**Kick-off: geared closed-loop stepper motor for rental indexing tables**

Our customer rents indexing tables and transfer arms to factories for short production runs. Units change hosts every few weeks, get knocked about, and are refitted by whoever is on shift. The firm wants one geared closed-loop stepper motor for the whole fleet, 3,000 a year.

**Output**
- 37 N m rated, 55 N m peak, 210°/s, endless rotation.
- 100:1 from motor to output, since existing motion programs count on it.
- Lost motion under 2 arcmin.
- 1,100 N sideways, 40 mm in front of the mounting face, and 1,300 N inward along the shaft.

**What it must fit**
- Machine face 90 mm square, with four M8 threads on a 104 mm circle and an 83 mm H7 bore, 4 mm deep, with a 60 mm opening through its floor.
- A driven plate 10 mm thick, whose near face stands 42 mm from the mounting face. It has two opposite slots, 8 mm wide, between diameters of 22 and 48 mm.
- A separate driver on single-phase 230 V. It feeds two phases with up to 2.5 A each from rectified mains, without isolation, and reads an encoder or a resolver. One cable, with a ten-way plug of 4.2 mm pitch.

**Limits**
- At most 180 mm behind the mounting face, inside a 100 mm square; only the cable and its bend relief may stand out.
- At most 5 kg, so that one person can hold it in place while starting the screws.
- Factory halls at 0 to 40 °C with dust and oil mist. No hosing down.

**Rental use**
- The piece that drives the plate must come off with hand keys, without hammer or puller.
- A damaged cable must be replaceable without disturbing rotor or gearing.
- A 100 N pull on the cable must not reach its conductors.

**Cost**
Works cost under €480, without the driver. Processes and suppliers are open.

The designer's answer:

## What the table asks of each shaft

210°/s is 35 rpm, so the rotor turns at 3,500 rpm. With 70% gear efficiency assumed, the peak asks 55 / (100 × 0.7) = 0.79 N m of the motor. The side load bends the output shaft, while 2 arcmin rules out loose fits between gear and plate.

## The main choices

| Question | Chosen | Rejected, and why |
|---|---|---|
| 100:1 | One strain wave stage | Two planetary stages of 10:1. Even in a 90 mm ring the last planets run at 25 mm radius, where 2 arcmin is only 0.015 mm of play |
| Output bearings | Matched angular contact pair | Crossed roller bearing: shorter, but dearer, and the length isn't needed |
| Motor wall | The stator is the wall | A separate housing would fit, but is one more casting to buy and bore, and one more joint in the way of the heat |
| Feedback | Resolver | Optical encoder: puts electronics and a clean disc beside warm windings |
| Hub on shaft | Taper clamp and fitted key | Loose key: 0.03 mm of play at 9 mm radius is 11 arcmin |

## Gearing and its screws

A bought size 20 set is rated at 40 N m, with 82 N m peak. Its cup has 200 teeth and its fixed ring 202, which gives 200 / 2 = 100.

Friction carries the torque at both ends, taking a coefficient of 0.12 and preload as torque / (0.2 × diameter):

- Cup: eight M5 at 9 N m give 72 kN; × 0.12 × 12 mm = 104 N m.
- Ring: twelve M3 at 1.7 N m give 34 kN; × 0.12 × 31 mm = 126 N m.

## Carrying 1,100 N in front of the flange

Two 7007 C bearings stand back to back, and a lock nut closes their inner rings. At 15° contact their load centres lie about 27 mm apart, the front one 54.5 mm behind the load. It therefore carries 1,100 × (54.5 + 27) / 27 = 3.3 kN. Inward thrust passes from the nut through the rings to a shoulder in the case.

The shaft is most stressed at its 18 mm end. In the 17.5 mm groove at the step, bending is 1,100 × 29 / 526 = 61 MPa and torsion 55,000 / 1,052 = 52 MPa, together about 110 MPa; the section at the keyway comes to about the same. Even trebled by the notches, 330 MPa stays below the 450 MPa or so that tempered 42CrMo4 bears in endless bending.

The front cap is also the 83 mm spigot. A 0.5 mm gap under its flange lets its screws press on the outer rings.

## A hub that grips and lets go

Driving one slot alone would put 37 / 0.0175 = 2,100 N on the shaft, so two tangs share the torque as a couple.

Four M4 screws pull a steel ring up a 1:10 taper with 12.5 kN. Greased, this presses 12.5 / (0.05 + 0.1) = 83 kN on four fingers. On a dry shaft, 83 kN × 0.11 × 9 mm = 82 N m. The taper locks itself, so two of the screws move to forcing threads in the hub and push the ring off.

## The motor inside 85 mm

Eight poles face 50 rotor teeth. Poles stand 45° apart, or 6.25 tooth pitches, and that quarter pitch makes two phases and a 1.8° step. The rotor has two 12.5 mm stacks, half a pitch apart, with an axial magnet between them. The shaft is stainless 303, which doesn't short the magnet.

Each coil has 30 turns of 0.8 mm wire, and four coils make a phase. Holding torque is estimated at 1.6 N m at 2.5 A, still to be tested. With both phases at 2.5 A, copper loss is 2 × 2.5² × 0.48 Ω = 6 W.

The air gap is 0.1 mm a side. Both brackets therefore centre in the stator's own bore, and the rotor is ground on its shaft.

The resolver also has 50 teeth, so one of its cycles matches one electrical cycle of the motor.

## Grease, mains voltage and a pulled cable

A lip seal keeps gear grease out of the motor. It runs at π × 15 mm × 3,500 / 60 = 2.7 m/s on a hardened sleeve, since 303 can't be hardened. A second lip seal and two O-rings close the gearhead.

The phases are at mains potential. Slot liners and end plates stand 2.5 mm out of the stator, and earth has its own screw and the slackest core.

The cable's rubber bush is hooked into the rear bracket, and a saddle squeezes it on the jacket; a bond between them isn't in the model yet. Phase and sensor cores have separate plugs under the rear cover.

## Pieces and processes at 3,000 a year

| Pieces | Material | Process and what it asks |
|---|---|---|
| Gear case | A356 | Gravity die cast, milled and bored; 1° draft. Milling it from solid would start from 90 × 90 × 85 mm, 1.9 kg |
| Front and rear brackets, rear cover | A380 | Die cast with draft; only the brackets' fits, faces and threads are machined |
| Output shaft | 42CrMo4 | Turned, hardened at the seal, ground between centres |
| Clamp ring | 42CrMo4 | Turned, nickel plated |
| Drive hub | 7075-T6 | Turned, milled, slit, broached |
| Front cap, rotor collar | 6061-T6 | Turned |
| Motor shaft | Stainless 303 | Turned, ground between centres |
| Seal sleeve | 100Cr6 | Turned, hardened, ground |
| Clamp plate; end washers | C45; 11SMnPb30 | Turned |
| Laminations | M400-50A, 0.5 mm | Stamped; stator welded, the rest bonded |
| Insulators | PA6-GF30 | Moulded |
| Two boards | FR4 | Etched |
| Cable bush; clamp | CR; stainless 304 | Moulded; laser cut and bent |

Gear set, bearings, seals, magnet, connectors and screws are bought.

## Putting it together and taking it apart

1. Weld, grind and hone the stator; insulate, wind and varnish it.
2. Bond the rotor with its magnet unmagnetised, grind it, and press on bearings and seal sleeve.
3. Close the motor with four tie screws, then magnetise. Fit and zero the resolver, connect the cable, and fit the cover.
4. Put the wave generator on the motor shaft.
5. Slide the output shaft with its bearings into the case from the front and fit the cap. Bolt in cup and ring from the rear, and grease.
6. Join motor and gearhead with four M6 screws, which are reached along the stator's corner notches. Fit the hub last.

For a new cable, four cover screws give access to the saddle, both plugs and the earth screw. Rotor and gearing stay in place.

## Check against the brief

- **37 and 55 N m:** to be tested, because the motor's torque is an estimate; at standstill it is twice the need. The gear set is rated at 40 and 82 N m, but the 40 is for 2,000 rpm, so its life at 3,500 rpm has to be worked out. The weakest friction joint holds 82 N m.
- **210°/s:** to be tested under load. Mains 10% low gives only 293 V of the usual 325 V. Coils of 40 turns would hold 2.1 N m at 2.5 A, which means 0.84 V s/rad and a back-EMF of 0.84 × 367 = 308 V, too much for low mains. With 30 turns it is 308 × 30 / 40 = 231 V. Whether 293 V then also covers the winding's inductance at 55 N m must be measured. Iron loss at 2.9 kHz in 0.5 mm sheet, and the motor's heat in a 40 °C hall, must be worked out too.
- **100:1, endless rotation:** met.
- **Lost motion under 2 arcmin:** missed wherever the tangs have 0.01 mm of play in their slots; the rest is to be tested.
- **1,100 and 1,300 N:** shaft strength met; bearing life under both together to be tested.
- **Machine face and driven plate:** sizes met. The spigot is 3 mm high, and the tangs reach 51 mm, inside the plate's far face at 52 mm. The 8 mm tangs must be fitted to their slots, because 0.01 mm of play there is already 2 arcmin. That can't be done afresh for every host, so the tangs must take up the play themselves and still carry 55 N m; how has to be worked out.
- **Driver and plug:** the ten ways are met, but for the brake asked for below; whether the driver reads a resolver with four wires and 50 cycles a turn must be asked of the buyer; insulation at mains voltage to be tested.
- **180 mm and 100 mm square:** met, at 163.5 mm and 90 mm; only the cable and the tail of its bush stand out.
- **5 kg:** estimated at 4.0 kg; to be weighed.
- **Dust, oil mist, 0 to 40 °C:** to be tested.
- **Knocks between hosts:** not shown; the buyer must name the drop to survive, for a test.
- **Hub off with hand keys:** the ring lets go at 83 × (0.1 − 0.05) = 4.2 kN, and two M4 at 2.5 N m push with 6.2 kN. Whether the hub then slides off its tight key by hand is to be tested; if not, it needs threads to jack it off the shaft's end.
- **Cable change:** met by layout.
- **100 N cable pull:** to be tested.
- **€480:** not costed. The cast case and brackets, the stator as outer wall, the standard bearing pair and the bought gear set serve it.

There is no brake, so the table isn't held securely without power, and a transfer arm could drop on someone. The rotor needs a spring-applied brake for more than 55 / 100 = 0.55 N m, within the 16.5 mm of length left; its feed has to be worked out, since phases, resolver, earth and screen fill all ten ways of the plug.

Still open: the output has no sensor, so the machine must home after power-up; can every host do that? The seals don't suit washdown, which the brief doesn't ask for.

To the buyer: the model that follows still has no brake, and tangs that can't take up play. Both hold up its release, the brake first because people may stand under an arm.

design.py (build123d, millimetres) builds the pieces and their assembly, and ends with product, the parts list, where each made piece names the folder of its shop programs. Its other words: bodies: what moves as one, the first standing still; joins: how the copies of a body hold; joints: a tree, each at 0 in the pose drawn; couples: gears, screws, belts and cables; cables: drawn only; order: each copy with the way it comes from, and how far; show: about six seconds of the product at work; stands: false if it is held, hung or bolted down; mounted: what a wall, door or bench holds; in_place: wound, tied or threaded where it sits; yearly: how many are made in a year; spec: the ratings, loads, sizes and flows of such a product; drives: what moves each axis; tools: tool points with their payload; unit: two parts of one bought reducer or screw. Part 1 of 3:

FILE: design.py
"""Closed-loop hybrid step motor with resolver and 100:1 strain wave gearhead, 90 mm frame, with its drive hub.

Every piece is built about its own Z, which lies along the shaft and points to the output; its X points to the
cable side and its Y upward. Stations X_... are places along the shaft, from the mounting face.
Turned outlines are lists of (diameter, z) or (diameter, z, chamfer); grooves are (diameter, z from, z to).
"""
from functools import cache
from math import cos, hypot, radians, sin, tan

from build123d import *


# ---- Frame
FRAME, MOTOR_FRAME = 90, 85
AXIS_HEIGHT = FRAME / 2
BOLT_CIRCLE = 104                       # mounting holes and motor screws alike
LEAD_IN = 0.5
HOLE_BREAK = 0.3                        # at the mouths of the mounting holes and the cap's counterbores
CLEAR = {3: 3.4, 4: 4.5, 5: 5.5, 6: 6.6}
CAP_HEAD = {3: (5.5, 2.5), 4: (7, 3), 5: (8.5, 4), 6: (10, 5)}      # ISO 4762: head and key
PITCH = {3: 0.5, 4: 0.7, 5: 0.8, 6: 1.0, 35: 1.5}
CENTRE_D, CENTRE_PILOT_D, CENTRE_L, CENTRE_ANGLE = 5.3, 2.5, 5, 60  # DIN 332 centres in both shafts

# ---- Gear case
FLANGE_T, NECK_L, BODY_L, GEAR_FLANGE_T = 15, 15, 45, 10
FLANGE_R, GEAR_FLANGE_R = 6, 8
BODY_W, BODY_FLAT, BODY_NOTCH_R, BODY_EDGE_R, BODY_NOTCH_SLOPE = 86, 55, 4, 3, 3
NECK_D, RIB_W, RIB_CREST = 82, 8, 42.95
MOUNT_HOLE_D, MOUNT_SPOT_D = 8.5, 13.4  # for ISO 4762 M8 screws
CASE_DRAFT, CASE_STOCK, CASE_EDGE_STOCK, CASE_FILLET, CASE_EDGE_R, CASE_SWELL = 1, 1.5, 1, 0.8, 2.2, 0.3
X_NECK = -FLANGE_T
X_BODY = X_NECK - NECK_L
X_GEAR_FLANGE = X_BODY - BODY_L
X_JOINT = X_GEAR_FLANGE - GEAR_FLANGE_T
PILOT_D, PILOT_L = 73, 5                # H7/g6 between motor and gear
CUP_ROOM_D = 55

# ---- Strain wave set, size 20, 200 and 202 teeth
RATIO = 100
SPLINE_D, SPLINE_T, SPLINE_BORE, SPLINE_NOSE_D, SPLINE_NOSE_L = 70, 7.5, 51, 54, 3
SPLINE_CIRCLE, SPLINE_SCREWS, SPLINE_SCREW_L = 62, 12, 14
CUP_BORE, CUP_WALL, CUP_L, CUP_TEETH_D, CUP_TEETH_L = 49.1, 0.4, 29, 50.8, 12
CUP_BOSS_D, CUP_BOSS_T, CUP_PILOT_D, CUP_CIRCLE, CUP_SCREWS, CUP_SCREW_L = 31.6, 3, 16, 24, 8, 16
WAVE_HUB_D, WAVE_HUB_L, WAVE_BORE, WAVE_MAJOR, WAVE_MINOR = 21, 20, 11, 49, 48
WAVE_BEARING_AT, WAVE_BEARING_W, WAVE_BALLS, WAVE_BALL_D, WAVE_BALL_CIRCLE = 5.5, 8, 23, 4, 42
OLDHAM_D, OLDHAM_L = 32, 5
WAVE_KEY = (4, 4, 14)                   # DIN 6885 A
WAVE_KEY_FLOOR, WAVE_KEY_ROOF = 3, 7.3
PLATE_D, PLATE_T, END_WASHER_D, END_WASHER_T, END_SCREW_L = 33, 3, 14, 2, 10
GREASE_T, GREASE_L = 4, 19              # the coat on the cup's wall, as thick as a ball
X_CUP = -46
X_SPLINE = X_CUP - CUP_L
X_WAVE = -79.5

# ---- Output shaft, its bearings and the front cap
OUT_BEARING = (35, 62, 14)              # 7007 C, a matched pair back to back; seats k5 and H7
OUT_INNER_RING_D, OUT_OUTER_RING_BORE = 44, 55
NUT_D, NUT_T, NUT_SLOT = 52, 8, (5, 2)  # bearing lock nut, M35 x 1.5
NUT_RELIEF_D, NUT_RELIEF_W, NUT_RELIEF_AT = 32.7, 2.65, 2
OUT_SEAL = (25, 40, 7)
OUT_D, OUT_KEY, OUT_KEY_FLOOR, OUT_KEY_ROOF = 18, (6, 6, 25), 5.5, 11.8      # h7, key DIN 6885 A
OUT_KEYWAY_W = OUT_KEY[0] - 0.02        # P9 in shaft and hub
FITTED_KEY = (OUT_KEYWAY_W, *OUT_KEY[1:])                           # fitted to both, within its h9, to a push fit without play
OUT_COLLAR_D, OUT_COLLAR_AT, OUT_PILOT_L = 41, 1.5, 5
X_OUT_REAR = -42
X_OUT_FRONT = X_OUT_REAR + OUT_BEARING[2]
X_NUT = X_OUT_FRONT + OUT_BEARING[2]
X_CAP, X_SHOULDER, X_OUT_KEY, X_TIP = -5, 11, 25.5, 40
CAP_CIRCLE, CAP_SCREWS, CAP_SCREW_L, CAP_LIP_D, CAP_LIP_T = 72, 6, 12, 37, 1.5
CAP_GAP = 0.5                           # under the cap's flange, so that its screws press on the outer rings
X_RECESS = X_CAP - CAP_GAP
M4_SINK_D, M4_SINK = 8, 4.4
CORD, CORD_GROOVE_DEPTH, CORD_GROOVE_W = 1.5, 1.2, 2                # O-rings, squeezed a fifth
SPIGOT_D, SPIGOT_H = 83, 3              # h7

# ---- Drive hub and its clamp ring
HUB_D, HUB_T, TANG_W, TANG_H, TANG_BORE, TANG_ANGLE = 46, 10, 8, 12, 24, 125
TANG_ROOT_R = 2                         # along both flanks
OUTPUT_ANGLE = TANG_ANGLE + 90          # the key lies midway between the tangs
RING_D, RING_T, RING_GAP = 43, 11, 2.5
X_HUB = 29
X_RING = X_HUB - RING_GAP - RING_T
NOSE_D, NOSE_TAPER, NOSE_SLIT, NOSE_ROOT = 28, 1 / 10, 1.5, 0.5
NOSE_L = X_HUB - X_SHOULDER
HUB_CIRCLE, HUB_SCREWS, HUB_SCREW_L = 36, 4, 16
FORCING_THREADS = 2                     # M4, between the screws

# ---- Motor housing
MOTOR_FLANGE_T, MOTOR_FLANGE_R, FRONT_L, STACK_L, REAR_L, COVER_L = 10, 6, 15, 33, 18, 12.5
MOTOR_FLAT, NOTCH_SLOPE, NOTCH_R, EDGE_R = 52, 13, 4, 3
DRAFT, CORE_DRAFT, DIE_STOCK, DIE_FILLET, FLANGE_EDGE_R, FOOT_EDGE_R = 1.5, 2, 0.5, 1, 0.6, 1.5
BORE_STOCK = 1.3                        # on the diameter, at a core's tip
MOTOR_SCREW_L, MOTOR_WASHER = 20, (6.4, 11, 1.6)                    # ISO 7092 M6
HEAD_FLUTES, FLUTE_DEPTH = 36, 0.15     # the knurl on the motor screws
X_STACK_FRONT = X_JOINT - FRONT_L
X_STACK_REAR = X_STACK_FRONT - STACK_L
X_COVER = X_STACK_REAR - REAR_L
TIE_AT, TIE_SCREW_L, TIE_SINK = (36.5, 21), 50, 4.3
COVER_AT, COVER_SCREW_L, COVER_SINK_D, COVER_SINK = (36.5, -21), 16, 6.4, 5
COVER_WALL, COVER_FLOOR, COVER_BOSS_D, COVER_PEG_D, COVER_PEG_L, COVER_PEG_PLAY = 2.5, 2, 9, 5.9, 1.5, 0.5
COIL_ROOM, COIL_ROOM_R, FRONT_ROOM_L, REAR_ROOM_L = 37, 6, 9.6, 14.5
REGISTER_L, REGISTER_BORE, BOSS_D = 1.5, 46.5, 38                   # the register enters the stator's bore
REGISTER_RELIEF = 0.5                   # its root and the tool's radius lie so far behind the stator's face
PILOT_BORE, FRONT_WEB_AT, WEB_BORE = 66, -2.5, 27
CORNER_POCKET_CIRCLE, CORNER_POCKET_W, CORNER_POCKET_L, CORNER_POCKET_DEPTH = 86, 6, 11, 6.5
REAR_WEB, SENSOR_ROOM_D, SENSOR_RECESS = (-11, -13.5), 50.5, 1
REAR_SHAFT_HOLE, TIE_THREAD_L, TIE_CORE_D, COVER_THREAD_L = 23, 7.5, 2.6, 5.5
SCREW_BOSS_D, SCREW_BOSS_H = 7, 2
WINDOW, WINDOW_AT, WINDOW_ANGLE = (8, 17), 31.9, 180                # it passes the phase socket and its leads

# ---- Stator, rotor and windings
SHEET = 0.5
POLES, ROTOR_TEETH, AIR_GAP = 8, 50, 0.1
TOOTH_PITCH = 360 / ROTOR_TEETH
BORE, POLE_TEETH, POLE_W, SHOE_AT, YOKE_AT, SHOE_ANGLE = 52, 6, 11, 29.5, 35.5, 19.5     # each shoe's neck is wider than the two teeth that it feeds
TOOTH_GAP, STATOR_TOOTH_H, ROTOR_TOOTH_H = 1.9, 1.2, 1.6
SEGMENT_L, MAGNET_D, MAGNET_T = 12.5, 44, 3
EARTH_PIN_D, EARTH_PIN_L, EARTH_PIN_WALL = 4, 40, 0.5               # ISO 13337
ROTOR_SEAT_D, ROTOR_KEY_W, ROTOR_KEY_FLOOR, GLUE_GAP = 19, 3, 8, 0.04
COLLAR_D, COLLAR_T = 24, 2.5
MOTOR_BEARING, INNER_RING_D, MOTOR_SEAL = (15, 32, 9), 20.4, (15, 30, 7)        # 6002
SLEEVE_BORE, SLEEVE_LEAD_IN = 12, 0.4   # the hard sleeve under the input seal's lip
BONDED_SEAT_D = MOTOR_BEARING[1] + 0.03 # the front bearing is bonded in, the rear one slides
WAVE_WASHER_D, WAVE_WASHER_BORE, WAVE_WASHER_T, WAVE_WASHER_ROOM, WAVE_WASHER_PRESS = 31, 24.3, 0.4, 2, 0.2
X_ROTOR = X_STACK_FRONT - (STACK_L - 2 * SEGMENT_L - MAGNET_T) / 2
X_MAGNET = X_ROTOR - SEGMENT_L - MAGNET_T
X_ROTOR_REAR = X_MAGNET - SEGMENT_L
X_FRONT_BEARING = X_STACK_FRONT + 1
X_REAR_BEARING = X_STACK_REAR - 1 - MOTOR_BEARING[2]
X_SLEEVE = X_FRONT_BEARING + MOTOR_BEARING[2]
X_MOTOR_SEAL = X_JOINT + PILOT_L - 1 - MOTOR_SEAL[2]
LINER_T, END_PLATE_T = 0.25, 2.5        # liners and end plates stand out as far as the 2.5 of creepage that 230 V asks
INSULATOR_BORE, INSULATOR_AT, INSULATOR_DRAFT, GUARD_T, GUARD_H = 54.6, 36.6, 0.55, 1.4, 7
SEAT_CIRCLE, SEAT_D, SEAT_H = 74.6, 3.2, 9                          # the board's seats
POST_AT, POST_D, PIN_D, PIN_L, PIN_SUNK, PIN_HOLE_D = (28.5, 8.5), 2.5, 1, 7, 3, 1.2      # terminal pins, two to a coil
COIL_BUILD, WIRE_D, WRAP_TURNS = 4.4, 0.8, 2                        # 30 turns in five layers, 0.12 ohm
BOARD_T, BOARD_BORE, BOARD_AT, BOARD_R, LEAD_HOLE_D, LEAD_STEP = 1, 55, 36, 2, 1.1, 7.6       # the step is an angle
X_BOARD = X_STACK_REAR - SEAT_H - BOARD_T
# Molex Micro-Fit 3.0, two rows of two, wire to wire
PHASE_PITCH, SOCKET_W, SOCKET_L, SOCKET_CATCH, SILO_W, SILO_L = 3, 6.85, 16.9, 1.4, 2.5, 6.1
PHASE_PLUG_W, PHASE_PLUG_L, LATCH_W, LATCH_T, SOCKET_AT = 8.3, 14, 3.4, 1, (2, 32)

# ---- Resolver
SENSOR_L, SENSOR_ROTOR_L, SENSOR_D, SENSOR_BORE, SENSOR_AIR_GAP = 4, 5, 66, 28.2, 0.15
SENSOR_FLAT, SENSOR_FLAT_ANGLES = 27, (0, 90, 180)
SENSOR_POLE_TEETH, SENSOR_POLE_W, SENSOR_SHOE_AT, SENSOR_YOKE_AT, SENSOR_SHOE_ANGLE = 4, 3.5, 16, 21.5, 12.4
SENSOR_TOOTH_GAP, SENSOR_TOOTH_H, SENSOR_COIL_BUILD = 1, 0.8, 2
SENSOR_WALL, SENSOR_GUARD_H, SENSOR_COIL_GAP, SENSOR_LINER_PLAY = 0.9, 3, 0.3, 0.05
SENSOR_SCREW_AT, SENSOR_SCREW_ANGLES, SENSOR_ADJUST, SENSOR_SCREW_L = 29.5, (45, 135, 270), 2, 10
SENSOR_SEAT_D, SENSOR_SEAT_FLAT, SENSOR_PLAY, TAIL_D = 10, 4.2, 0.04, 13
SENSOR_WASHER = (3.2, 9, 1)             # DIN 7349 M3
SENSOR_BOARD, SENSOR_BOARD_R, SENSOR_BOARD_AT, SENSOR_BOARD_ANGLE = (12.2, 10.4, 0.8), 1, 28.7, -45
SENSOR_SOCKET, SENSOR_PLUG, SENSOR_PLUG_PROUD, SENSOR_PITCH = (6.75, 4.2, 3.4), (5.75, 4, 2.4), 1, 1.25      # Molex PicoBlade, four ways
SENSOR_SOCKET_AT, SENSOR_PADS_AT, SENSOR_PAD_PITCH = -2.5, 3.5, 2.5 # along the board
X_SENSOR = X_COVER + SENSOR_RECESS
X_SENSOR_REAR = X_SENSOR - SENSOR_L
X_SENSOR_ROTOR = X_SENSOR + (SENSOR_ROTOR_L - SENSOR_L) / 2
X_TAIL_WASHER = X_SENSOR_ROTOR - SENSOR_ROTOR_L

# ---- Cable
CABLE_D, CABLE_DROP, BUSH_NECK, BUSH_FLANGE_W, BUSH_FLANGE_T, BUSH_TAIL_L = 7, 4.8, 10, 14, 2, 10
BUSH_GROOVE, BUSH_SQUEEZE = (39.1, 42.1), 0.3                       # a fifth of its wall
SHUT_OFF = 4                            # degrees: the flanks of the cover's notch, along which its die parts
BUSH_INSIDE, BUSH_HEEL_L, BUSH_SHANK_W = 28.5, 4.1, 9.2
CLAMP_AT, CLAMP_SPAN, CLAMP_W, CLAMP_T, CLAMP_ARCH_R, CLAMP_FOOT_R, CLAMP_SCREW_L = 33.1, 25, 7.6, 1, 3.7, 1, 6
EARTH_AT, EARTH_ANGLE, EARTH_SCREW_L, TERMINAL_T, TERMINAL_L, TERMINAL_AT = 36.5, -67.5, 6, 0.8, 11, 1.6
TERMINAL_ANGLE = EARTH_ANGLE - 102      # it points between the sensor and the cover's wall, away from the cable
EARTH_WASHER = (3.2, 6, 0.4)            # DIN 6798 A, drawn without its teeth
PHASE_LEAD_D, SENSOR_LEAD_D, SENSOR_TAIL_D, EARTH_LEAD_D, CABLE_LOOP_R = 1.3, 0.9, 0.4, 1.4, 30
PLUG_PITCH, PLUG_BODY, PLUG_NOSE_L, PLUG_AT = 4.2, (10, 21.6, 9.6), 9.6, (-90, 90)        # Mini-Fit Jr, ten ways


# ---- Outlines that several pieces share
def drawn(length, angle=DRAFT):
    """How far a drafted wall moves over length."""
    return length * tan(radians(angle))


def polar(radius, angle):
    return radius * cos(radians(angle)), radius * sin(radians(angle))


def spun(point, angle):
    c, s = polar(1, angle)
    return (point[0] * c - point[1] * s, point[0] * s + point[1] * c, *point[2:])


def four(point):
    return [spun(point, angle) for angle in range(0, 360, 90)]


def ring_of(diameter, count, start=0):
    return [polar(diameter / 2, start + 360 * k / count) for k in range(count)]


def chamfered(outline):
    """A turned outline with its chamfers cut: (diameter, z) only."""
    points = []
    for k, (d, z, *edge) in enumerate(outline):
        if not edge:
            points.append((d, z))
            continue
        for other in (outline[k - 1], outline[(k + 1) % len(outline)]):
            share = edge[0] / hypot((other[0] - d) / 2, other[1] - z)
            points.append((d + (other[0] - d) * share, z + (other[1] - z) * share))
    return points


def half_section(outline):
    with BuildSketch(Plane.XZ) as section:
        with BuildLine():
            Polyline([(d / 2, z) for d, z in chamfered(outline)], close=True)
        make_face()
    return section.sketch


def band(inner, outer, z0, z1):
    return half_section([(inner, z0), (outer, z0), (outer, z1), (inner, z1)])


def rounded(corners, z=0):
    """A face through corners (x, y) or (x, y, radius)."""
    with BuildSketch(Plane.XY.offset(z)) as face:
        with BuildLine():
            Polyline([c[:2] for c in corners], close=True)
        make_face()
        for radius in sorted({c[2] for c in corners if len(c) > 2}):
            spots = [Vector(*c[:2]) for c in corners if c[2:] == (radius,)]
            fillet([v for v in face.vertices() if any((Vector(v) - s).length < 1e-6 for s in spots)], radius)
    return face.sketch


def notched(width, flat, slope, notch_r, edge_r, grow=0):
    """Corners of a square with a notch for a screw head at each corner, grown all round by grow."""
    half, lean = width / 2 + grow, tan(radians(slope))
    side = flat / 2 + grow / cos(radians(slope)) - grow * lean
    root = (side + half * lean) / (1 + lean)
    quarter = [(half, side, edge_r + grow), (root, root, notch_r - grow), (side, half, edge_r + grow)]
    return [spun(corner, angle) for angle in range(0, 360, 90) for corner in quarter]


def motor_outline(grow=0):
    return notched(MOTOR_FRAME, MOTOR_FLAT, NOTCH_SLOPE, NOTCH_R, EDGE_R, grow)


def octagon(apothem, *radius):
    return [(*point, *radius) for point in ring_of(2 * apothem / cos(radians(180 / POLES)), POLES, 180 / POLES)]


def winding_slot(bore, pole_w, shoe_at, yoke_at, shoe_angle):
    """Corners of the slot between the pole on X and the next one; its mouth reaches into the bore."""
    side = [polar(bore / 2 - 1.5, shoe_angle), (shoe_at, shoe_at * tan(radians(shoe_angle))), (shoe_at, pole_w / 2), (yoke_at, pole_w / 2)]
    return [*side, octagon(yoke_at)[0], *(spun((x, -y), 360 / POLES) for x, y in reversed(side))]


def pole_gap_angles(teeth):
    return [360 / POLES * pole + TOOTH_PITCH * (k - (teeth - 2) / 2) for pole in range(POLES) for k in range(teeth - 1)]


def tooth_gaps(tip_d, depth, width, angles):
    """Centre lines of the round-bottomed gaps between teeth; depth is positive outward from tip_d."""
    way = 1 if depth > 0 else -1
    return [(polar(tip_d / 2 + depth - way * width / 2, a), polar(tip_d / 2 - way * width / 2, a)) for a in angles]


def slots(lines, width):
    with BuildSketch() as sketch:
        for a, b in lines:
            SlotCenterPoint(((a[0] + b[0]) / 2, (a[1] + b[1]) / 2), b, width)
    return sketch.sketch


def discs(points, diameter, z):
    with BuildSketch(Plane.XY.offset(z)) as sketch:
        with Locations(*points):
            Circle(diameter / 2)
    return sketch.sketch


def tapped(points, size, z, length):
    """Blind tapped holes from the face at z, toward +Z if length is positive: (point, size, z, thread, drilled)."""
    return [(point, size, z, length, length + (3 if length > 0 else -3) * PITCH[size]) for point in points]


def tapped_hole(size, z, thread, drilled):
    core = size - PITCH[size]
    point = 0.18 * core * (1 if thread > 0 else -1)
    return half_section([(0, z), (size, z), (size, z + thread), (core, z + thread), (core, z + drilled), (0, z + drilled + point)])


def tapped_holes(holes):
    """The rooms of tapped holes, to be taken out of a piece."""
    return [Pos(*point) * Solid.revolve(tapped_hole(*sizes).face(), 360, Axis.Z) for point, *sizes in holes]


def centre_hole(z, way):
    """Half section of a centre in the end face at z; it runs in toward way."""
    throat, end = z + way * (CENTRE_D - CENTRE_PILOT_D) / 2 / tan(radians(CENTRE_ANGLE / 2)), z + way * CENTRE_L
    return half_section([(0, z), (CENTRE_D, z), (CENTRE_PILOT_D, throat), (CENTRE_PILOT_D, end), (0, end + way * 0.18 * CENTRE_PILOT_D)])


def edges_at(part, z, within=1e-4):
    return [e for e in part.edges() if abs(e.bounding_box().min.Z - z) < within and abs(e.bounding_box().max.Z - z) < within]


def mouths(part, diameter):
    return [e for e in part.edges().filter_by(GeomType.CIRCLE) if abs(2 * e.radius - diameter) < 1e-4]


CORNER_HOLES = ring_of(BOLT_CIRCLE, 4, 45)
SPLINE_HOLES = ring_of(SPLINE_CIRCLE, SPLINE_SCREWS)
CUP_HOLES = ring_of(CUP_CIRCLE, CUP_SCREWS, 180 / CUP_SCREWS)
CAP_HOLES = ring_of(CAP_CIRCLE, CAP_SCREWS)
HUB_HOLES = ring_of(HUB_CIRCLE, HUB_SCREWS, 45)
FORCING_HOLES = ring_of(HUB_CIRCLE, FORCING_THREADS)
TIE_HOLES, COVER_HOLES = four(TIE_AT), four(COVER_AT)
SENSOR_HOLES = [polar(SENSOR_SCREW_AT, angle) for angle in SENSOR_SCREW_ANGLES]
CLAMP_HOLES = [(CLAMP_AT, way * CLAMP_SPAN / 2) for way in (-1, 1)]
EARTH_HOLE, EARTH_PIN_HOLE = polar(EARTH_AT, EARTH_ANGLE), COVER_HOLES[0]
POLE_ANGLES = [360 / POLES * k for k in range(POLES)]
COIL_PINS = [(POST_AT[0], way * POST_AT[1]) for way in (-1, 1)]
TERMINAL_PINS = [spun(pin, angle) for angle in POLE_ANGLES for pin in COIL_PINS]
LEAD_HOLES = [polar(WINDOW_AT, WINDOW_ANGLE + LEAD_STEP * (k - 1.5)) for k in range(4)]

# ---- Gearhead
CASE_BORES = [(PILOT_D, X_JOINT, X_JOINT + PILOT_L + 1), (SPLINE_D, X_JOINT + PILOT_L + 1, X_SPLINE + SPLINE_T),
              (CUP_ROOM_D, X_SPLINE + SPLINE_T, X_OUT_REAR), (OUT_BEARING[1], X_OUT_REAR, X_RECESS), (SPIGOT_D + 0.2, X_RECESS, 0)]
CASE_SPLINE_THREADS = tapped(SPLINE_HOLES, 3, X_SPLINE + SPLINE_T, 8)
CASE_CAP_THREADS = tapped(CAP_HOLES, 4, X_RECESS, -10)


def upper_half(corners):
    """What lies above the parting at Y = 0 of an outline that starts on +X; its two sides lean in."""
    widest = corners[0][0]
    above = [(x - drawn(y, CASE_DRAFT) * x / widest * (abs(x) > widest - 1e-6), y, radius) for x, y, radius in corners if y > 0]
    return [(widest, 0), *above, (-widest, 0)]


def drafted_face(z, way):
    """A face of the casting that looks toward way; it lies at z at the frame's edge and swells toward the parting."""
    return Plane((0, AXIS_HEIGHT, z), x_dir=(1, 0, 0), z_dir=(0, drawn(1, CASE_DRAFT), way))


BEHIND_FLANGE, BEFORE_FLANGE = drafted_face(X_NECK + CASE_SWELL, -1), drafted_face(X_GEAR_FLANGE - CASE_SWELL, 1)


def rim(part, plane):
    """The edges that lie in plane, but for those on the parting."""
    return [e for e in part.edges() if all(abs(plane.to_local_coords(e @ t).Z) < 1e-4 for t in (0, 0.5, 1)) and (e @ 0.5).Y > 1e-4]


def case_block(corners, z, face, edge_r):
    """Half a flange or body, from z to its drafted face, whose edge is rounded."""
    with BuildPart() as block:
        extrude(rounded(upper_half(corners), z), abs(face.origin.Z - z) + 2, dir=(0, 0, face.origin.Z - z))
        split(bisect_by=face, keep=Keep.BOTTOM)
        fillet(rim(block.part, face), edge_r)
    return block.part


def flange_outline(radius):
    high = FRAME / 2 + CASE_EDGE_STOCK
    return [(way * (high + drawn(high, CASE_DRAFT)), high, radius + CASE_EDGE_STOCK) for way in (1, -1)]


@cache
def case_blank():
    """The outside of the gear case as it leaves the die, which parts at Y = 0."""
    crest, rib = RIB_CREST, RIB_W / 2
    with BuildSketch(Plane.XY.offset(X_BODY - 2)) as neck:
        Circle(NECK_D / 2)
        Polygon((crest, 0), (crest - drawn(rib, CASE_DRAFT), rib), (drawn(rib, CASE_DRAFT) - crest, rib), (-crest, 0), align=None)
        Polygon((rib + drawn(crest, CASE_DRAFT), 0), (rib, crest), (-rib, crest), (-rib - drawn(crest, CASE_DRAFT), 0), align=None)
        Rectangle(2 * FRAME, FRAME, align=(Align.CENTER, Align.MIN), mode=Mode.INTERSECT)
        corners = [v for v in neck.vertices() if v.Y > 1]
        fillet(corners, CASE_FILLET)
    with BuildPart() as front:
        extrude(neck.sketch, NECK_L + 4)
        add(case_block(flange_outline(FLANGE_R), CASE_STOCK, BEHIND_FLANGE, CASE_EDGE_R))
        fillet([e for e in rim(front.part, BEHIND_FLANGE) if hypot(*tuple(e @ 0.5)[:2]) < crest + 0.5], CASE_FILLET)
    with BuildPart() as case:
        outline = notched(BODY_W, BODY_FLAT, BODY_NOTCH_SLOPE, BODY_NOTCH_R, BODY_EDGE_R)
        add(case_block(outline, X_GEAR_FLANGE - 2, drafted_face(X_BODY - CASE_SWELL, 1), CASE_FILLET))
        add(case_block(flange_outline(GEAR_FLANGE_R), X_JOINT - CASE_STOCK, BEFORE_FLANGE, CASE_EDGE_R))
        fillet([e for e in rim(case.part, BEFORE_FLANGE) if max(abs((e @ 0.5).X), (e @ 0.5).Y) < crest + 0.1
                and abs((e @ 0.5).X) + (e @ 0.5).Y < crest + BODY_FLAT / 2], CASE_FILLET)
        add(front.part)
        mirror(about=Plane.XZ)
    return case.part


def milled_flange(radius, z, face):
    """A flange from its faced side at z to its cast face, milled square and chamfered on both sides."""
    with BuildPart() as flange:
        with BuildSketch(Plane.XY.offset(z)):
            RectangleRounded(FRAME, FRAME, radius)
            Rectangle(2 * FRAME, FRAME, align=(Align.CENTER, Align.MIN), mode=Mode.INTERSECT)
        extrude(amount=abs(face.origin.Z - z) + 2, dir=(0, 0, face.origin.Z - z))
        split(bisect_by=face, keep=Keep.BOTTOM)
        chamfer(rim(flange.part, face) + rim(flange.part, Plane.XY.offset(z)), LEAD_IN)
        mirror(about=Plane.XZ)
    return flange.part


def make_gear_case():
    (pilot, _, pilot_end), (spline, _, spline_end), (room, _, room_end), (seat, _, seat_end), (recess, _, _) = CASE_BORES
    with BuildPart() as case:
        add(case_blank())
        # Both flanges are machined; what lies between them stays as cast.
        with BuildPart(mode=Mode.INTERSECT):
            with BuildSketch():
                RectangleRounded(FRAME - 2, FRAME - 2, GEAR_FLANGE_R)
            extrude(amount=X_JOINT)
            add([milled_flange(FLANGE_R, 0, BEHIND_FLANGE), milled_flange(GEAR_FLANGE_R, X_JOINT, BEFORE_FLANGE)])
        revolve(half_section([(0, X_JOINT), (pilot + 2, X_JOINT), (pilot, X_JOINT + 1), (pilot, pilot_end), (spline, pilot_end, LEAD_IN),
                              (spline, spline_end), (room, spline_end), (room, room_end), (seat, room_end), (seat, seat_end, 1),
                              (recess, seat_end), (recess, -LEAD_IN), (recess + 2 * LEAD_IN, 0), (0, 0)]), mode=Mode.SUBTRACT)
        extrude(discs(CORNER_HOLES, MOUNT_HOLE_D, 0), -FLANGE_T - 1, mode=Mode.SUBTRACT)
        extrude(discs(CORNER_HOLES, MOUNT_SPOT_D, X_NECK + CASE_SWELL), -2, mode=Mode.SUBTRACT)
        chamfer(mouths(case.part, MOUNT_HOLE_D), HOLE_BREAK)
        extrude(discs(CORNER_HOLES, 6, X_JOINT), GEAR_FLANGE_T + 1, mode=Mode.SUBTRACT)
        add(tapped_holes(CASE_SPLINE_THREADS + CASE_CAP_THREADS), mode=Mode.SUBTRACT)
    return case.part


CAP_T, CAP_PLUG_L = SPIGOT_H - X_CAP, X_CAP - X_NUT
CAP_SEAL_AT = CAP_T - OUT_SEAL[2]
CAP_PLUG_D = OUT_BEARING[1] - 0.03
CAP_OUTSIDE = [(CAP_PLUG_D, -CAP_PLUG_L, LEAD_IN), (CAP_PLUG_D, 0), (SPIGOT_D - 0.02, 0, 0.3), (SPIGOT_D - 0.02, CAP_T, 0.3)]
CAP_INSIDE = [(OUT_SEAL[1], CAP_T, LEAD_IN), (OUT_SEAL[1], CAP_SEAL_AT), (CAP_LIP_D, CAP_SEAL_AT), (CAP_LIP_D, CAP_SEAL_AT - CAP_LIP_T),
              (OUT_OUTER_RING_BORE, CAP_SEAL_AT - CAP_LIP_T), (OUT_OUTER_RING_BORE, -CAP_PLUG_L, 0.3)]
CAP_GROOVE = (OUT_BEARING[1] - 2 * CORD_GROOVE_DEPTH, -2 - CORD_GROOVE_W, -2)


def make_front_cap():
    """The mounting spigot; it clamps the outer rings and carries the output seal."""
    with BuildPart() as cap:
        revolve(half_section(CAP_OUTSIDE + CAP_INSIDE))
        revolve(band(CAP_GROOVE[0], SPIGOT_D, *CAP_GROOVE[1:]), mode=Mode.SUBTRACT)
        with Locations(*[(x, y, CAP_T) for x, y in CAP_HOLES]):
            CounterBoreHole(CLEAR[4] / 2, M4_SINK_D / 2, M4_SINK, CAP_T)
        chamfer(ShapeList(mouths(cap.part, M4_SINK_D)).group_by(Axis.Z)[-1], HOLE_BREAK)
    return cap.part


OUT_SEAT_AT, OUT_THREAD_AT, OUT_LAND_AT, OUT_END_AT, OUT_L = (x - X_CUP for x in (X_OUT_REAR, X_NUT + NUT_RELIEF_AT, X_CAP, X_SHOULDER, X_TIP))
OUT_ROUNDS = [(OUT_BEARING[0] + 0.01, OUT_SEAT_AT, X_NUT - X_CUP), (OUT_SEAL[0], OUT_LAND_AT, OUT_END_AT), (OUT_D - 0.01, OUT_END_AT, OUT_L)]
OUT_PILOT = (CUP_PILOT_D - 0.02, -OUT_PILOT_L, 0)
OUT_REAR = [(OUT_PILOT[0], -OUT_PILOT_L, LEAD_IN), (OUT_PILOT[0], 0), (CUP_BOSS_D, 0, 0.3), (CUP_BOSS_D, OUT_COLLAR_AT),
            (OUT_COLLAR_D, OUT_COLLAR_AT, 0.3), (OUT_COLLAR_D, OUT_SEAT_AT)]
OUT_FRONT = [*((OUT_ROUNDS[0][0], z) for z in OUT_ROUNDS[0][1:]), (OUT_BEARING[0], OUT_THREAD_AT), (OUT_BEARING[0], OUT_LAND_AT, 1),
             *(point for d, z0, z1 in OUT_ROUNDS[1:] for point in ((d, z0), (d, z1, 0.8)))]
RELIEF_W, RELIEF_DEPTH, OUT_RELIEF_W = 0.9, 0.2, 1.4
OUT_GROOVES = [(round(d) - 0.5, z0, z0 + OUT_RELIEF_W) for d, z0, _ in OUT_ROUNDS]
OUT_PILOT_GROOVE = (CUP_PILOT_D - 2 * RELIEF_DEPTH, -OUT_RELIEF_W, 0)
NUT_RELIEF = (NUT_RELIEF_D, OUT_THREAD_AT - NUT_RELIEF_W, OUT_THREAD_AT)
OUT_THREADS = tapped(CUP_HOLES, 5, 0, 12)


def keyway(key, z, x):
    """The outline of a round-ended key on -X, with its middle at z, in the plane at -x."""
    with BuildSketch(Plane((-x, 0, z), x_dir=(0, 0, 1), z_dir=(-1, 0, 0))) as outline:
        SlotOverall(key[2], key[0])
    return outline.sketch


def make_output_shaft():
    """The lock nut draws both inner rings against its collar; the cup's pilot and face are ground with the seats, between its centres."""
    with BuildPart() as shaft:
        revolve(half_section([(0, -OUT_PILOT_L), *OUT_REAR, *OUT_FRONT, (0, OUT_L)]))
        for d, z0, z1 in (OUT_PILOT_GROOVE, *OUT_GROOVES, NUT_RELIEF):
            revolve(band(d, OUT_COLLAR_D, z0, z1), mode=Mode.SUBTRACT)
        for z, way in ((-OUT_PILOT_L, 1), (OUT_L, -1)):
            revolve(centre_hole(z, way), mode=Mode.SUBTRACT)
        extrude(keyway(FITTED_KEY, X_OUT_KEY - X_CUP, OUT_KEY_FLOOR), OUT_KEY[1], mode=Mode.SUBTRACT)
        add(tapped_holes(OUT_THREADS), mode=Mode.SUBTRACT)
    return shaft.part


def plain_ring(bore, outside, width, edge=0.3):
    return [(outside, 0, edge), (outside, width, edge), (bore, width, edge), (bore, 0, edge)]


CLAMP_PLATE = plain_ring(CUP_PILOT_D + 0.1, PLATE_D, PLATE_T)
END_WASHER = plain_ring(CLEAR[4], END_WASHER_D, END_WASHER_T)
ROTOR_COLLAR = plain_ring(ROTOR_SEAT_D - 0.06, COLLAR_D, COLLAR_T)


def make_clamp_plate():
    """One washer for all the cup's screws: it bears on the cup's boss, clear of the diaphragm, and carries no shear."""
    with BuildPart() as plate:
        revolve(half_section(CLAMP_PLATE))
        extrude(discs(CUP_HOLES, CLEAR[5], 0), PLATE_T, mode=Mode.SUBTRACT)
    return plate.part


def make_end_washer():
    with BuildPart() as washer:
        revolve(half_section(END_WASHER))
    return washer.part


def nose_d(z):
    return NOSE_D + NOSE_TAPER * z


HUB_OUTSIDE = [(nose_d(-NOSE_L), -NOSE_L, 0.3), (NOSE_D, 0), (HUB_D, 0, LEAD_IN), (HUB_D, HUB_T + TANG_H, LEAD_IN)]
HUB_INSIDE = [(TANG_BORE, HUB_T + TANG_H, LEAD_IN), (TANG_BORE, HUB_T), (OUT_D, HUB_T, LEAD_IN), (OUT_D, -NOSE_L, LEAD_IN)]
CLAMP_RING = [(RING_D, 0, LEAD_IN), (RING_D, RING_T, 0.3), (nose_d(-RING_GAP), RING_T, LEAD_IN), (nose_d(-RING_GAP - RING_T), 0, 0.3)]


def make_drive_hub():
    """A keyed hub with its tangs on Y; the clamp ring closes the four fingers of its taper nose on the shaft.
    Two of its screws, moved to the forcing threads, push the ring off again."""
    with BuildPart() as hub:
        revolve(half_section(HUB_OUTSIDE + HUB_INSIDE))
        # The two tangs pass the torque on as a couple; the second stands opposite the first, on the hub's far side
        with BuildSketch(Plane.XZ):
            add(rounded([(TANG_W / 2, HUB_T, TANG_ROOT_R), (HUB_D, HUB_T), (HUB_D, HUB_T + TANG_H), (TANG_W / 2, HUB_T + TANG_H)]))
            mirror(about=Plane.YZ)
        extrude(amount=HUB_D, both=True, mode=Mode.SUBTRACT)
        with Locations((0, 0, -NOSE_L)):
            Box(OUT_KEY_ROOF, OUT_KEYWAY_W, NOSE_L + HUB_T, align=(Align.MAX, Align.CENTER, Align.MIN), mode=Mode.SUBTRACT)
            for slit in ((NOSE_SLIT, HUB_D), (HUB_D, NOSE_SLIT)):
                Box(*slit, NOSE_L - NOSE_ROOT, align=(Align.CENTER, Align.CENTER, Align.MIN), mode=Mode.SUBTRACT)
        with Locations(*[(x, y, HUB_T) for x, y in HUB_HOLES]):
            CounterBoreHole(CLEAR[4] / 2, M4_SINK_D / 2, M4_SINK, HUB_T)
        extrude(discs(FORCING_HOLES, 4, 0), HUB_T, mode=Mode.SUBTRACT)
    return hub.part


def make_clamp_ring():
    """Quenched and tempered steel: its 13 kN of hoop force is 310 MPa beside a thread."""
    with BuildPart() as ring:
        revolve(half_section(CLAMP_RING))
        extrude(discs(HUB_HOLES, 4, 0), RING_T, mode=Mode.SUBTRACT)
    return ring.part


# ---- Motor housing
def cone(d, z0, z1, angle=CORE_DRAFT, edge=()):
    """Half section of a boss or core that measures d at z0, its free end, and grows toward z1; edge: (radius,) at the free end."""
    with BuildSketch(Plane.XZ) as section:
        add(rounded([(0, z0), (d / 2, z0, *edge), (d / 2 + drawn(abs(z1 - z0), angle), z1), (0, z1)]))
    return section.sketch


def cones(points, d, z0, z1, angle=CORE_DRAFT):
    return [Pos(*point) * Solid.revolve(cone(d, z0, z1, angle).face(), 360, Axis.Z) for point in points]


def ring_core(inner, outer, mouth, floor):
    """Half section of an annular pocket that measures inner to outer at its mouth, with rounded roots."""
    lean = 2 * drawn(abs(mouth - floor), CORE_DRAFT)
    with BuildSketch(Plane.XZ) as section:
        add(rounded([(inner / 2, mouth), (outer / 2, mouth), ((outer - lean) / 2, floor, DIE_FILLET), ((inner + lean) / 2, floor, DIE_FILLET)]))
    return section.sketch


def coil_room(mouth, floor, register_tip):
    """The core that leaves room for the end turns, round the register."""
    way = 1 if floor > mouth else -1
    with BuildPart() as room:
        extrude(rounded(octagon(COIL_ROOM, COIL_ROOM_R), mouth), abs(floor - mouth), dir=(0, 0, way), taper=DRAFT)
        revolve(cone(BORE + 2 * DIE_STOCK, register_tip, floor, DRAFT), mode=Mode.SUBTRACT)
        fillet(edges_at(room.part, floor), DIE_FILLET)
    return room.part


FRONT_SEAT_AT = X_FRONT_BEARING + MOTOR_BEARING[2] - X_JOINT
FRONT_SEAL_AT = X_MOTOR_SEAL - X_JOINT
PILOT_GROOVE = (PILOT_D - 2 * CORD_GROOVE_DEPTH, 1.5, 1.5 + CORD_GROOVE_W)
FRONT_PILOT = [(PILOT_D - 0.02, 0), (PILOT_D - 0.02, PILOT_L, LEAD_IN)]
FRONT_SEAL_BORE = [(MOTOR_SEAL[1], PILOT_L, LEAD_IN), (MOTOR_SEAL[1], FRONT_SEAL_AT), (WEB_BORE, FRONT_SEAL_AT)]
FRONT_BEARING_BORE = [(WEB_BORE, FRONT_SEAT_AT), (BONDED_SEAT_D, FRONT_SEAT_AT), (BONDED_SEAT_D, -FRONT_L, LEAD_IN)]
REGISTER_D, LEDGE_D = BORE - 0.03, BORE + 4
FRONT_REGISTER = [(REGISTER_D, -FRONT_L - REGISTER_L, 0.3), (REGISTER_D, REGISTER_RELIEF - FRONT_L), (LEDGE_D, REGISTER_RELIEF - FRONT_L)]


@cache
def front_bracket_casting():
    """The die parts at the flange's front face."""
    face, foot, tip, nose = DIE_STOCK, -FRONT_L - DIE_STOCK, -FRONT_L - REGISTER_L - DIE_STOCK, PILOT_L + DIE_STOCK
    floor = FRONT_ROOM_L - FRONT_L
    with BuildPart() as casting:
        with BuildSketch(Plane.XY.offset(face)):
            RectangleRounded(FRAME, FRAME, MOTOR_FLANGE_R)
        extrude(amount=-MOTOR_FLANGE_T - face, taper=DRAFT)
        fillet(edges_at(casting.part, -MOTOR_FLANGE_T), FLANGE_EDGE_R)
        extrude(rounded(motor_outline(drawn(FRONT_L - MOTOR_FLANGE_T)), -MOTOR_FLANGE_T), foot + MOTOR_FLANGE_T, taper=DRAFT)
        fillet(edges_at(casting.part, foot), FOOT_EDGE_R)
        add(coil_room(foot, floor, tip), mode=Mode.SUBTRACT)
        revolve(cone(BORE + 2 * DIE_STOCK, tip, foot, DRAFT))
        revolve(cone(REGISTER_BORE - 2 * drawn(-FRONT_L - tip, CORE_DRAFT), -FRONT_L, tip), mode=Mode.SUBTRACT)
        revolve(ring_core(BOSS_D, REGISTER_BORE - 2 * drawn(-FRONT_L - tip, CORE_DRAFT), -FRONT_L, floor), mode=Mode.SUBTRACT)
        revolve(cone(PILOT_D + 2 * DIE_STOCK, nose, face))
        revolve(ring_core(BOSS_D - 1, PILOT_BORE, nose, FRONT_WEB_AT), mode=Mode.SUBTRACT)
        revolve(cone(MOTOR_BEARING[1] - BORE_STOCK, FRONT_SEAT_AT - DIE_STOCK, -FRONT_L, edge=(DIE_FILLET,)), mode=Mode.SUBTRACT)
        revolve(cone(MOTOR_SEAL[1] - BORE_STOCK, FRONT_SEAL_AT + DIE_STOCK, nose, edge=(DIE_FILLET,)), mode=Mode.SUBTRACT)
        revolve(cone(WEB_BORE - 1, FRONT_SEAT_AT - DIE_STOCK, nose), mode=Mode.SUBTRACT)
        add(cones(CORNER_HOLES, CLEAR[6], -MOTOR_FLANGE_T, face) + cones(TIE_HOLES, CLEAR[4], foot, face), mode=Mode.SUBTRACT)
        add(cones(TIE_HOLES + COVER_HOLES, CAP_HEAD[4][0] + 0.5, -TIE_SINK, face), mode=Mode.SUBTRACT)
        add(cones(COVER_HOLES, CLEAR[3] + 0.2, -TIE_SINK - COVER_WALL, foot), mode=Mode.SUBTRACT)
        with BuildPart(mode=Mode.SUBTRACT) as pockets:
            with BuildSketch(Plane.XY.offset(face)):
                with PolarLocations(CORNER_POCKET_CIRCLE / 2, 4, 45):
                    SlotOverall(CORNER_POCKET_L, CORNER_POCKET_W, rotation=90)
            extrude(amount=-CORNER_POCKET_DEPTH - face, taper=2 * CORE_DRAFT)
            fillet(edges_at(pockets.part, -CORNER_POCKET_DEPTH), DIE_FILLET)
    return casting.part


def make_front_bracket():
    with BuildPart() as bracket:
        add(front_bracket_casting())
        turned = [(2 * FRAME, 0), *FRONT_PILOT, *FRONT_SEAL_BORE, *FRONT_BEARING_BORE, (BOSS_D + 2, -FRONT_L),
                  (BOSS_D + 2, -FRONT_L - REGISTER_L), *FRONT_REGISTER, (LEDGE_D, -FRONT_L), (2 * FRAME, -FRONT_L)]
        revolve(half_section(turned), mode=Mode.INTERSECT)
        revolve(band(PILOT_GROOVE[0], PILOT_D + 1, *PILOT_GROOVE[1:]), mode=Mode.SUBTRACT)
    return bracket.part


REAR_SEAT_AT = X_REAR_BEARING - WAVE_WASHER_ROOM - X_STACK_REAR
REAR_REGISTER = [(LEDGE_D, -REGISTER_RELIEF), (REGISTER_D, -REGISTER_RELIEF), (REGISTER_D, REGISTER_L, 0.3)]
REAR_BEARING_BORE = [(MOTOR_BEARING[1] + 0.01, 0, LEAD_IN), (MOTOR_BEARING[1] + 0.01, REAR_SEAT_AT), (REAR_SHAFT_HOLE, REAR_SEAT_AT)]
REAR_RECESS = [(SENSOR_D, SENSOR_RECESS - REAR_L), (SENSOR_D, -REAR_L, 0.3)]
FLOOR_HOLES = [*SENSOR_HOLES, *CLAMP_HOLES, EARTH_HOLE]
TIE_THREAD = (0, -TIE_THREAD_L)
COVER_THREAD = (COVER_PEG_L + 0.5 - REAR_L, COVER_PEG_L + 0.5 - REAR_L + COVER_THREAD_L)


def window(z):
    with BuildSketch(Plane.XY.offset(z)) as outline:
        with PolarLocations(WINDOW_AT, 1, WINDOW_ANGLE):
            RectangleRounded(*WINDOW, 1.5)
    return outline.sketch


@cache
def rear_bracket_casting():
    """The die parts at the face that bears on the stator."""
    face, foot, tip = DIE_STOCK, -REAR_L - DIE_STOCK, REGISTER_L + DIE_STOCK
    mouth = REGISTER_BORE - 2 * drawn(tip, CORE_DRAFT)
    with BuildPart() as casting:
        extrude(rounded(motor_outline(), face), foot - face, taper=DRAFT)
        add(coil_room(face, -REAR_ROOM_L, tip), mode=Mode.SUBTRACT)
        revolve(cone(BORE + 2 * DIE_STOCK, tip, face, DRAFT))
        revolve(cone(mouth, 0, tip), mode=Mode.SUBTRACT)
        revolve(ring_core(BOSS_D, mouth, 0, REAR_WEB[0]), mode=Mode.SUBTRACT)
        revolve(cone(MOTOR_BEARING[1] - BORE_STOCK, REAR_SEAT_AT + DIE_STOCK, 0, edge=(DIE_FILLET,)), mode=Mode.SUBTRACT)
        revolve(cone(REAR_SHAFT_HOLE - 1, REAR_WEB[1], 0), mode=Mode.SUBTRACT)
        revolve(cone(SENSOR_ROOM_D - 1, REAR_WEB[1], foot, edge=(DIE_FILLET,)), mode=Mode.SUBTRACT)
        add(cones(FLOOR_HOLES, SCREW_BOSS_D, SCREW_BOSS_H - REAR_ROOM_L, -REAR_ROOM_L - 0.5))
        extrude(window(-REAR_ROOM_L + 1), foot + REAR_ROOM_L - 1, taper=CORE_DRAFT, mode=Mode.SUBTRACT)
        # The lobes are cored behind each thread.
        add(cones(TIE_HOLES, CLEAR[4], TIE_THREAD[1], foot) + cones([*TIE_HOLES, EARTH_PIN_HOLE], TIE_CORE_D, TIE_THREAD[1], face), mode=Mode.SUBTRACT)
        add(cones(COVER_HOLES[1:], CLEAR[3] + 0.2, COVER_THREAD[1], face) + cones(COVER_HOLES, COVER_PEG_D + COVER_PEG_PLAY, COVER_THREAD[0], foot), mode=Mode.SUBTRACT)
    return casting.part


def make_rear_bracket():
    """The shaft's hole is bored with the bearing's seat, and the sensor's recess is centred from it."""
    with BuildPart() as bracket:
        add(rear_bracket_casting())
        turned = [(2 * FRAME, 0), (LEDGE_D, 0), *REAR_REGISTER, (BOSS_D + 2, REGISTER_L), (BOSS_D + 2, 0), *REAR_BEARING_BORE,
                  (REAR_SHAFT_HOLE, SENSOR_RECESS - REAR_L), *REAR_RECESS, (2 * FRAME, -REAR_L)]
        revolve(half_section(turned), mode=Mode.INTERSECT)
        extrude(discs(TIE_HOLES, 4, TIE_THREAD[0]), -TIE_THREAD_L, mode=Mode.SUBTRACT)
        extrude(discs(COVER_HOLES, 3, COVER_THREAD[0]), COVER_THREAD_L, mode=Mode.SUBTRACT)
        extrude(discs([EARTH_PIN_HOLE], EARTH_PIN_D, 0), COVER_THREAD[1], mode=Mode.SUBTRACT)
        extrude(discs(FLOOR_HOLES, 3, -REAR_L), REAR_L - REAR_ROOM_L + SCREW_BOSS_H, mode=Mode.SUBTRACT)
    return bracket.part


def bush_outline(width, x, grow=0):
    """A U across the cable's way, from the cover's rim down round the cable, in the plane at x, grown all round by grow."""
    half, deep, radius = width / 2 + grow, CABLE_DROP + BUSH_NECK / 2 + grow, BUSH_NECK / 2 - 1 + grow
    mouth = half + drawn(deep + grow, SHUT_OFF)
    with BuildSketch(Plane.YZ.offset(x)) as outline:
        add(rounded([(-mouth, grow), (-half, -deep, radius), (half, -deep, radius), (mouth, grow)]))
    return outline.sketch


COVER_GROW = -drawn(REAR_L + DIE_STOCK)      # the cover carries on the bracket's draft

def make_rear_cover():
    """Die cast to size; its four pegs locate it in the bracket."""
    with BuildPart() as room:
        extrude(rounded(notched(MOTOR_FRAME + 2 * (COVER_GROW - COVER_WALL), MOTOR_FLAT - 1.6 * (COVER_WALL - COVER_GROW), NOTCH_SLOPE, NOTCH_R + COVER_WALL, DIE_FILLET + 0.5)),
                COVER_FLOOR - COVER_L, taper=CORE_DRAFT)
        fillet(edges_at(room.part, COVER_FLOOR - COVER_L), DIE_FILLET)
        add(cones(COVER_HOLES, COVER_BOSS_D, 0, -COVER_L), mode=Mode.SUBTRACT)
    with BuildPart() as cover:
        extrude(rounded(motor_outline(COVER_GROW)), -COVER_L, taper=DRAFT)
        fillet(edges_at(cover.part, -COVER_L), DIE_FILLET)
        add(room.part, mode=Mode.SUBTRACT)
        add(cones(COVER_HOLES, COVER_PEG_D, COVER_PEG_L, 0))
        add(cones(COVER_HOLES, CLEAR[3], COVER_SINK - COVER_L, COVER_PEG_L), mode=Mode.SUBTRACT)
        add(cones(COVER_HOLES, COVER_SINK_D, COVER_SINK - COVER_L, -COVER_L), mode=Mode.SUBTRACT)
        extrude(bush_outline(BUSH_NECK, BUSH_GROOVE[0] - 1), COVER_WALL + 2, dir=(1, 0, 0), mode=Mode.SUBTRACT)
    return cover.part


def make_cable_bush():
    """The cover's wall stands in its groove. The clamp squeezes its shank on the cable, and holds its heel in the sensor's recess.
    Its origin lies on the shaft's axis."""
    inner, outer = BUSH_GROOVE
    half, deep = BUSH_SHANK_W / 2, CABLE_DROP + BUSH_SHANK_W / 2
    with BuildPart() as bush:
        extrude(bush_outline(BUSH_NECK, inner, BUSH_SQUEEZE), outer - inner, dir=(1, 0, 0))
        for x in (inner - BUSH_FLANGE_T, outer):
            extrude(bush_outline(BUSH_FLANGE_W, x), BUSH_FLANGE_T, dir=(1, 0, 0))
        with BuildSketch(Plane.YZ.offset(BUSH_INSIDE)):
            add(rounded([(-half, 0), (-half, -deep, CLAMP_ARCH_R + BUSH_SQUEEZE), (half, -deep, CLAMP_ARCH_R + BUSH_SQUEEZE), (half, 0)]))
        extrude(amount=inner - BUSH_FLANGE_T - BUSH_INSIDE)
        with Locations((BUSH_INSIDE, 0, 0)):
            Box(BUSH_HEEL_L, BUSH_SHANK_W, SENSOR_RECESS, align=(Align.MIN, Align.CENTER, Align.MIN))
        with Locations(Location((outer + BUSH_FLANGE_T, 0, -CABLE_DROP), (0, 90, 0))):
            Cone(CABLE_DROP - 0.1, CABLE_D / 2 + 1, BUSH_TAIL_L, align=(Align.CENTER, Align.CENTER, Align.MIN))
            Cylinder(CABLE_D / 2, 4 * BUSH_TAIL_L, mode=Mode.SUBTRACT)
    return bush.part


CLAMP_INSIDE = (BUSH_SHANK_W - 2 * BUSH_SQUEEZE, CABLE_DROP + BUSH_SHANK_W / 2 - BUSH_SQUEEZE)      # width and height


def make_cable_clamp():
    """A saddle over the bush's shank; its feet stand on z = 0."""
    half, high, end = CLAMP_INSIDE[0] / 2, CLAMP_INSIDE[1], (CLAMP_SPAN + CLAMP_W) / 2
    under = [(end, 0), (half, 0, CLAMP_FOOT_R + CLAMP_T), (half, high, CLAMP_ARCH_R)]
    over = [(half + CLAMP_T, high + CLAMP_T, CLAMP_ARCH_R + CLAMP_T), (half + CLAMP_T, CLAMP_T, CLAMP_FOOT_R), (end, CLAMP_T)]
    with BuildPart() as clamp:
        with BuildSketch(Plane.YZ):
            add(rounded([*under, *((-y, *rest) for y, *rest in (*under[::-1], *over[::-1])), *over]))
        extrude(amount=CLAMP_W / 2, both=True)
        with BuildSketch():
            SlotCenterToCenter(CLAMP_SPAN, CLAMP_W, rotation=90)
            with GridLocations(0, CLAMP_SPAN, 1, 2):
                Circle(CLEAR[3] / 2, mode=Mode.SUBTRACT)
        extrude(amount=high + CLAMP_T, mode=Mode.INTERSECT)
    return clamp.part


# ---- Stator
STATOR_SLOT = winding_slot(BORE, POLE_W, SHOE_AT, YOKE_AT, SHOE_ANGLE)
STATOR_GAPS = tooth_gaps(BORE, STATOR_TOOTH_H, TOOTH_GAP, pole_gap_angles(POLE_TEETH))


def make_stator_lamination():
    # The stack is gauged to its height, not counted; after welding its faces are ground to 0.05 and its bore is honed. It is drawn as equal sheets
    with BuildPart() as lamination:
        with BuildSketch():
            add(rounded(motor_outline()))
            Circle(BORE / 2, mode=Mode.SUBTRACT)
            with PolarLocations(0, POLES):
                add(rounded(STATOR_SLOT), mode=Mode.SUBTRACT)
            add(slots(STATOR_GAPS, TOOTH_GAP), mode=Mode.SUBTRACT)
            add(discs(TIE_HOLES, CLEAR[4], 0), mode=Mode.SUBTRACT)
            add(discs([EARTH_PIN_HOLE], EARTH_PIN_D, 0), mode=Mode.SUBTRACT)
        extrude(amount=SHEET)
    return lamination.part


COIL_FROM, COIL_TO, COIL_FLANK = SHOE_AT + LINER_T, YOKE_AT - LINER_T, POLE_W / 2 + LINER_T
COIL_SIDE = COIL_FLANK + COIL_BUILD


def liner_face(inset):
    """One face of a slot liner, inset from the iron: from the edge of one flap round the slot to the edge of the other."""
    shoe, flank, yoke, flap = SHOE_AT + inset, POLE_W / 2 + inset, YOKE_AT - inset, COIL_SIDE + LINER_T - inset
    side = [(COIL_TO - LINER_T, flap), (shoe, flap), (shoe, flank), (yoke, flank)]
    return [*side, octagon(yoke)[0], *(spun((x, -y), 360 / POLES) for x, y in reversed(side))]


def make_slot_liner():
    """One paper runs through the stack and both end plates. Its flaps stand out of the slot's mouth for winding, and are then folded in round the coils."""
    with BuildPart() as liner:
        extrude(rounded(liner_face(0) + liner_face(LINER_T)[::-1]), STACK_L / 2 + END_PLATE_T, both=True)
    return liner.part


def make_insulator():
    """An end plate round the liners' ends, a guard with two terminal posts on each pole shoe, and a collar with the board's seats."""
    with BuildPart() as insulator:
        with BuildSketch():
            add(rounded(octagon(INSULATOR_AT, COIL_ROOM_R)))
            Circle(INSULATOR_BORE / 2, mode=Mode.SUBTRACT)
            with PolarLocations(0, POLES):
                add(rounded(STATOR_SLOT), mode=Mode.SUBTRACT)
        extrude(amount=END_PLATE_T)
        with BuildSketch(Plane.XY.offset(END_PLATE_T)):
            with PolarLocations(COIL_FROM - GUARD_T / 2, POLES):
                Rectangle(GUARD_T, 2 * COIL_SIDE)
        extrude(amount=GUARD_H - END_PLATE_T, taper=INSULATOR_DRAFT)
        add(cones(TERMINAL_PINS, POST_D - 0.2, GUARD_H, END_PLATE_T, INSULATOR_DRAFT))
        extrude(discs(TERMINAL_PINS, PIN_D - 0.01, GUARD_H), -PIN_SUNK, mode=Mode.SUBTRACT)
        with BuildPart():
            extrude(rounded(octagon(INSULATOR_AT, COIL_ROOM_R), END_PLATE_T), GUARD_H - END_PLATE_T, taper=INSULATOR_DRAFT)
            extrude(rounded(octagon(COIL_TO + drawn(GUARD_H - END_PLATE_T, INSULATOR_DRAFT)), GUARD_H), END_PLATE_T - GUARD_H, taper=INSULATOR_DRAFT, mode=Mode.SUBTRACT)
            add(cones(ring_of(SEAT_CIRCLE, POLES, 180 / POLES), SEAT_D, SEAT_H, END_PLATE_T, INSULATOR_DRAFT))
    return insulator.part


def coil(window_w, window_l, build, u0, u1):
    """A winding round a pole on X, from u0 to u1, with its middle at z = 0."""
    with BuildPart() as winding:
        with BuildSketch(Plane.YZ.offset(u0)):
            RectangleRounded(window_w + 2 * build, window_l + 2 * build, build)
            Rectangle(window_w, window_l, mode=Mode.SUBTRACT)
        extrude(amount=u1 - u0)
    return winding.part


def make_phase_coil():
    """The winder wraps both ends round their terminal pins, where they are dip soldered."""
    post, shoulder = -STACK_L / 2 - GUARD_H, -STACK_L / 2 - END_PLATE_T
    with BuildPart() as winding:
        add(coil(2 * COIL_FLANK, STACK_L + 2 * END_PLATE_T, COIL_BUILD, COIL_FROM, COIL_TO))
        extrude(discs([(COIL_FROM + WIRE_D / 2, y) for _, y in COIL_PINS], WIRE_D, shoulder), post - shoulder - WIRE_D)
        with BuildSketch(Plane.XY.offset(post)):
            with Locations(*COIL_PINS):
                Circle(PIN_D / 2 + WIRE_D)
                Rectangle(COIL_FROM + WIRE_D / 2 - POST_AT[0], WIRE_D / 2, align=(Align.MIN, Align.CENTER))
                Circle(PIN_D / 2, mode=Mode.SUBTRACT)
        extrude(amount=-WRAP_TURNS * WIRE_D)
    return winding.part


def make_connection_board():
    """Seen from the rear, where the four leads leave it."""
    with BuildPart() as board:
        with BuildSketch():
            add(rounded(octagon(BOARD_AT, BOARD_R)))
            Circle(BOARD_BORE / 2, mode=Mode.SUBTRACT)
            for holes, diameter in ((TERMINAL_PINS, PIN_HOLE_D), (LEAD_HOLES, LEAD_HOLE_D)):
                add(discs(holes, diameter, 0), mode=Mode.SUBTRACT)
        extrude(amount=BOARD_T)
    return board.part


# ---- Rotor
def shaft_z(x):
    return x - X_ROTOR


SHAFT_TAIL, SHAFT_NOSE = shaft_z(X_TAIL_WASHER + 0.5), shaft_z(X_WAVE + WAVE_HUB_L - 0.5)
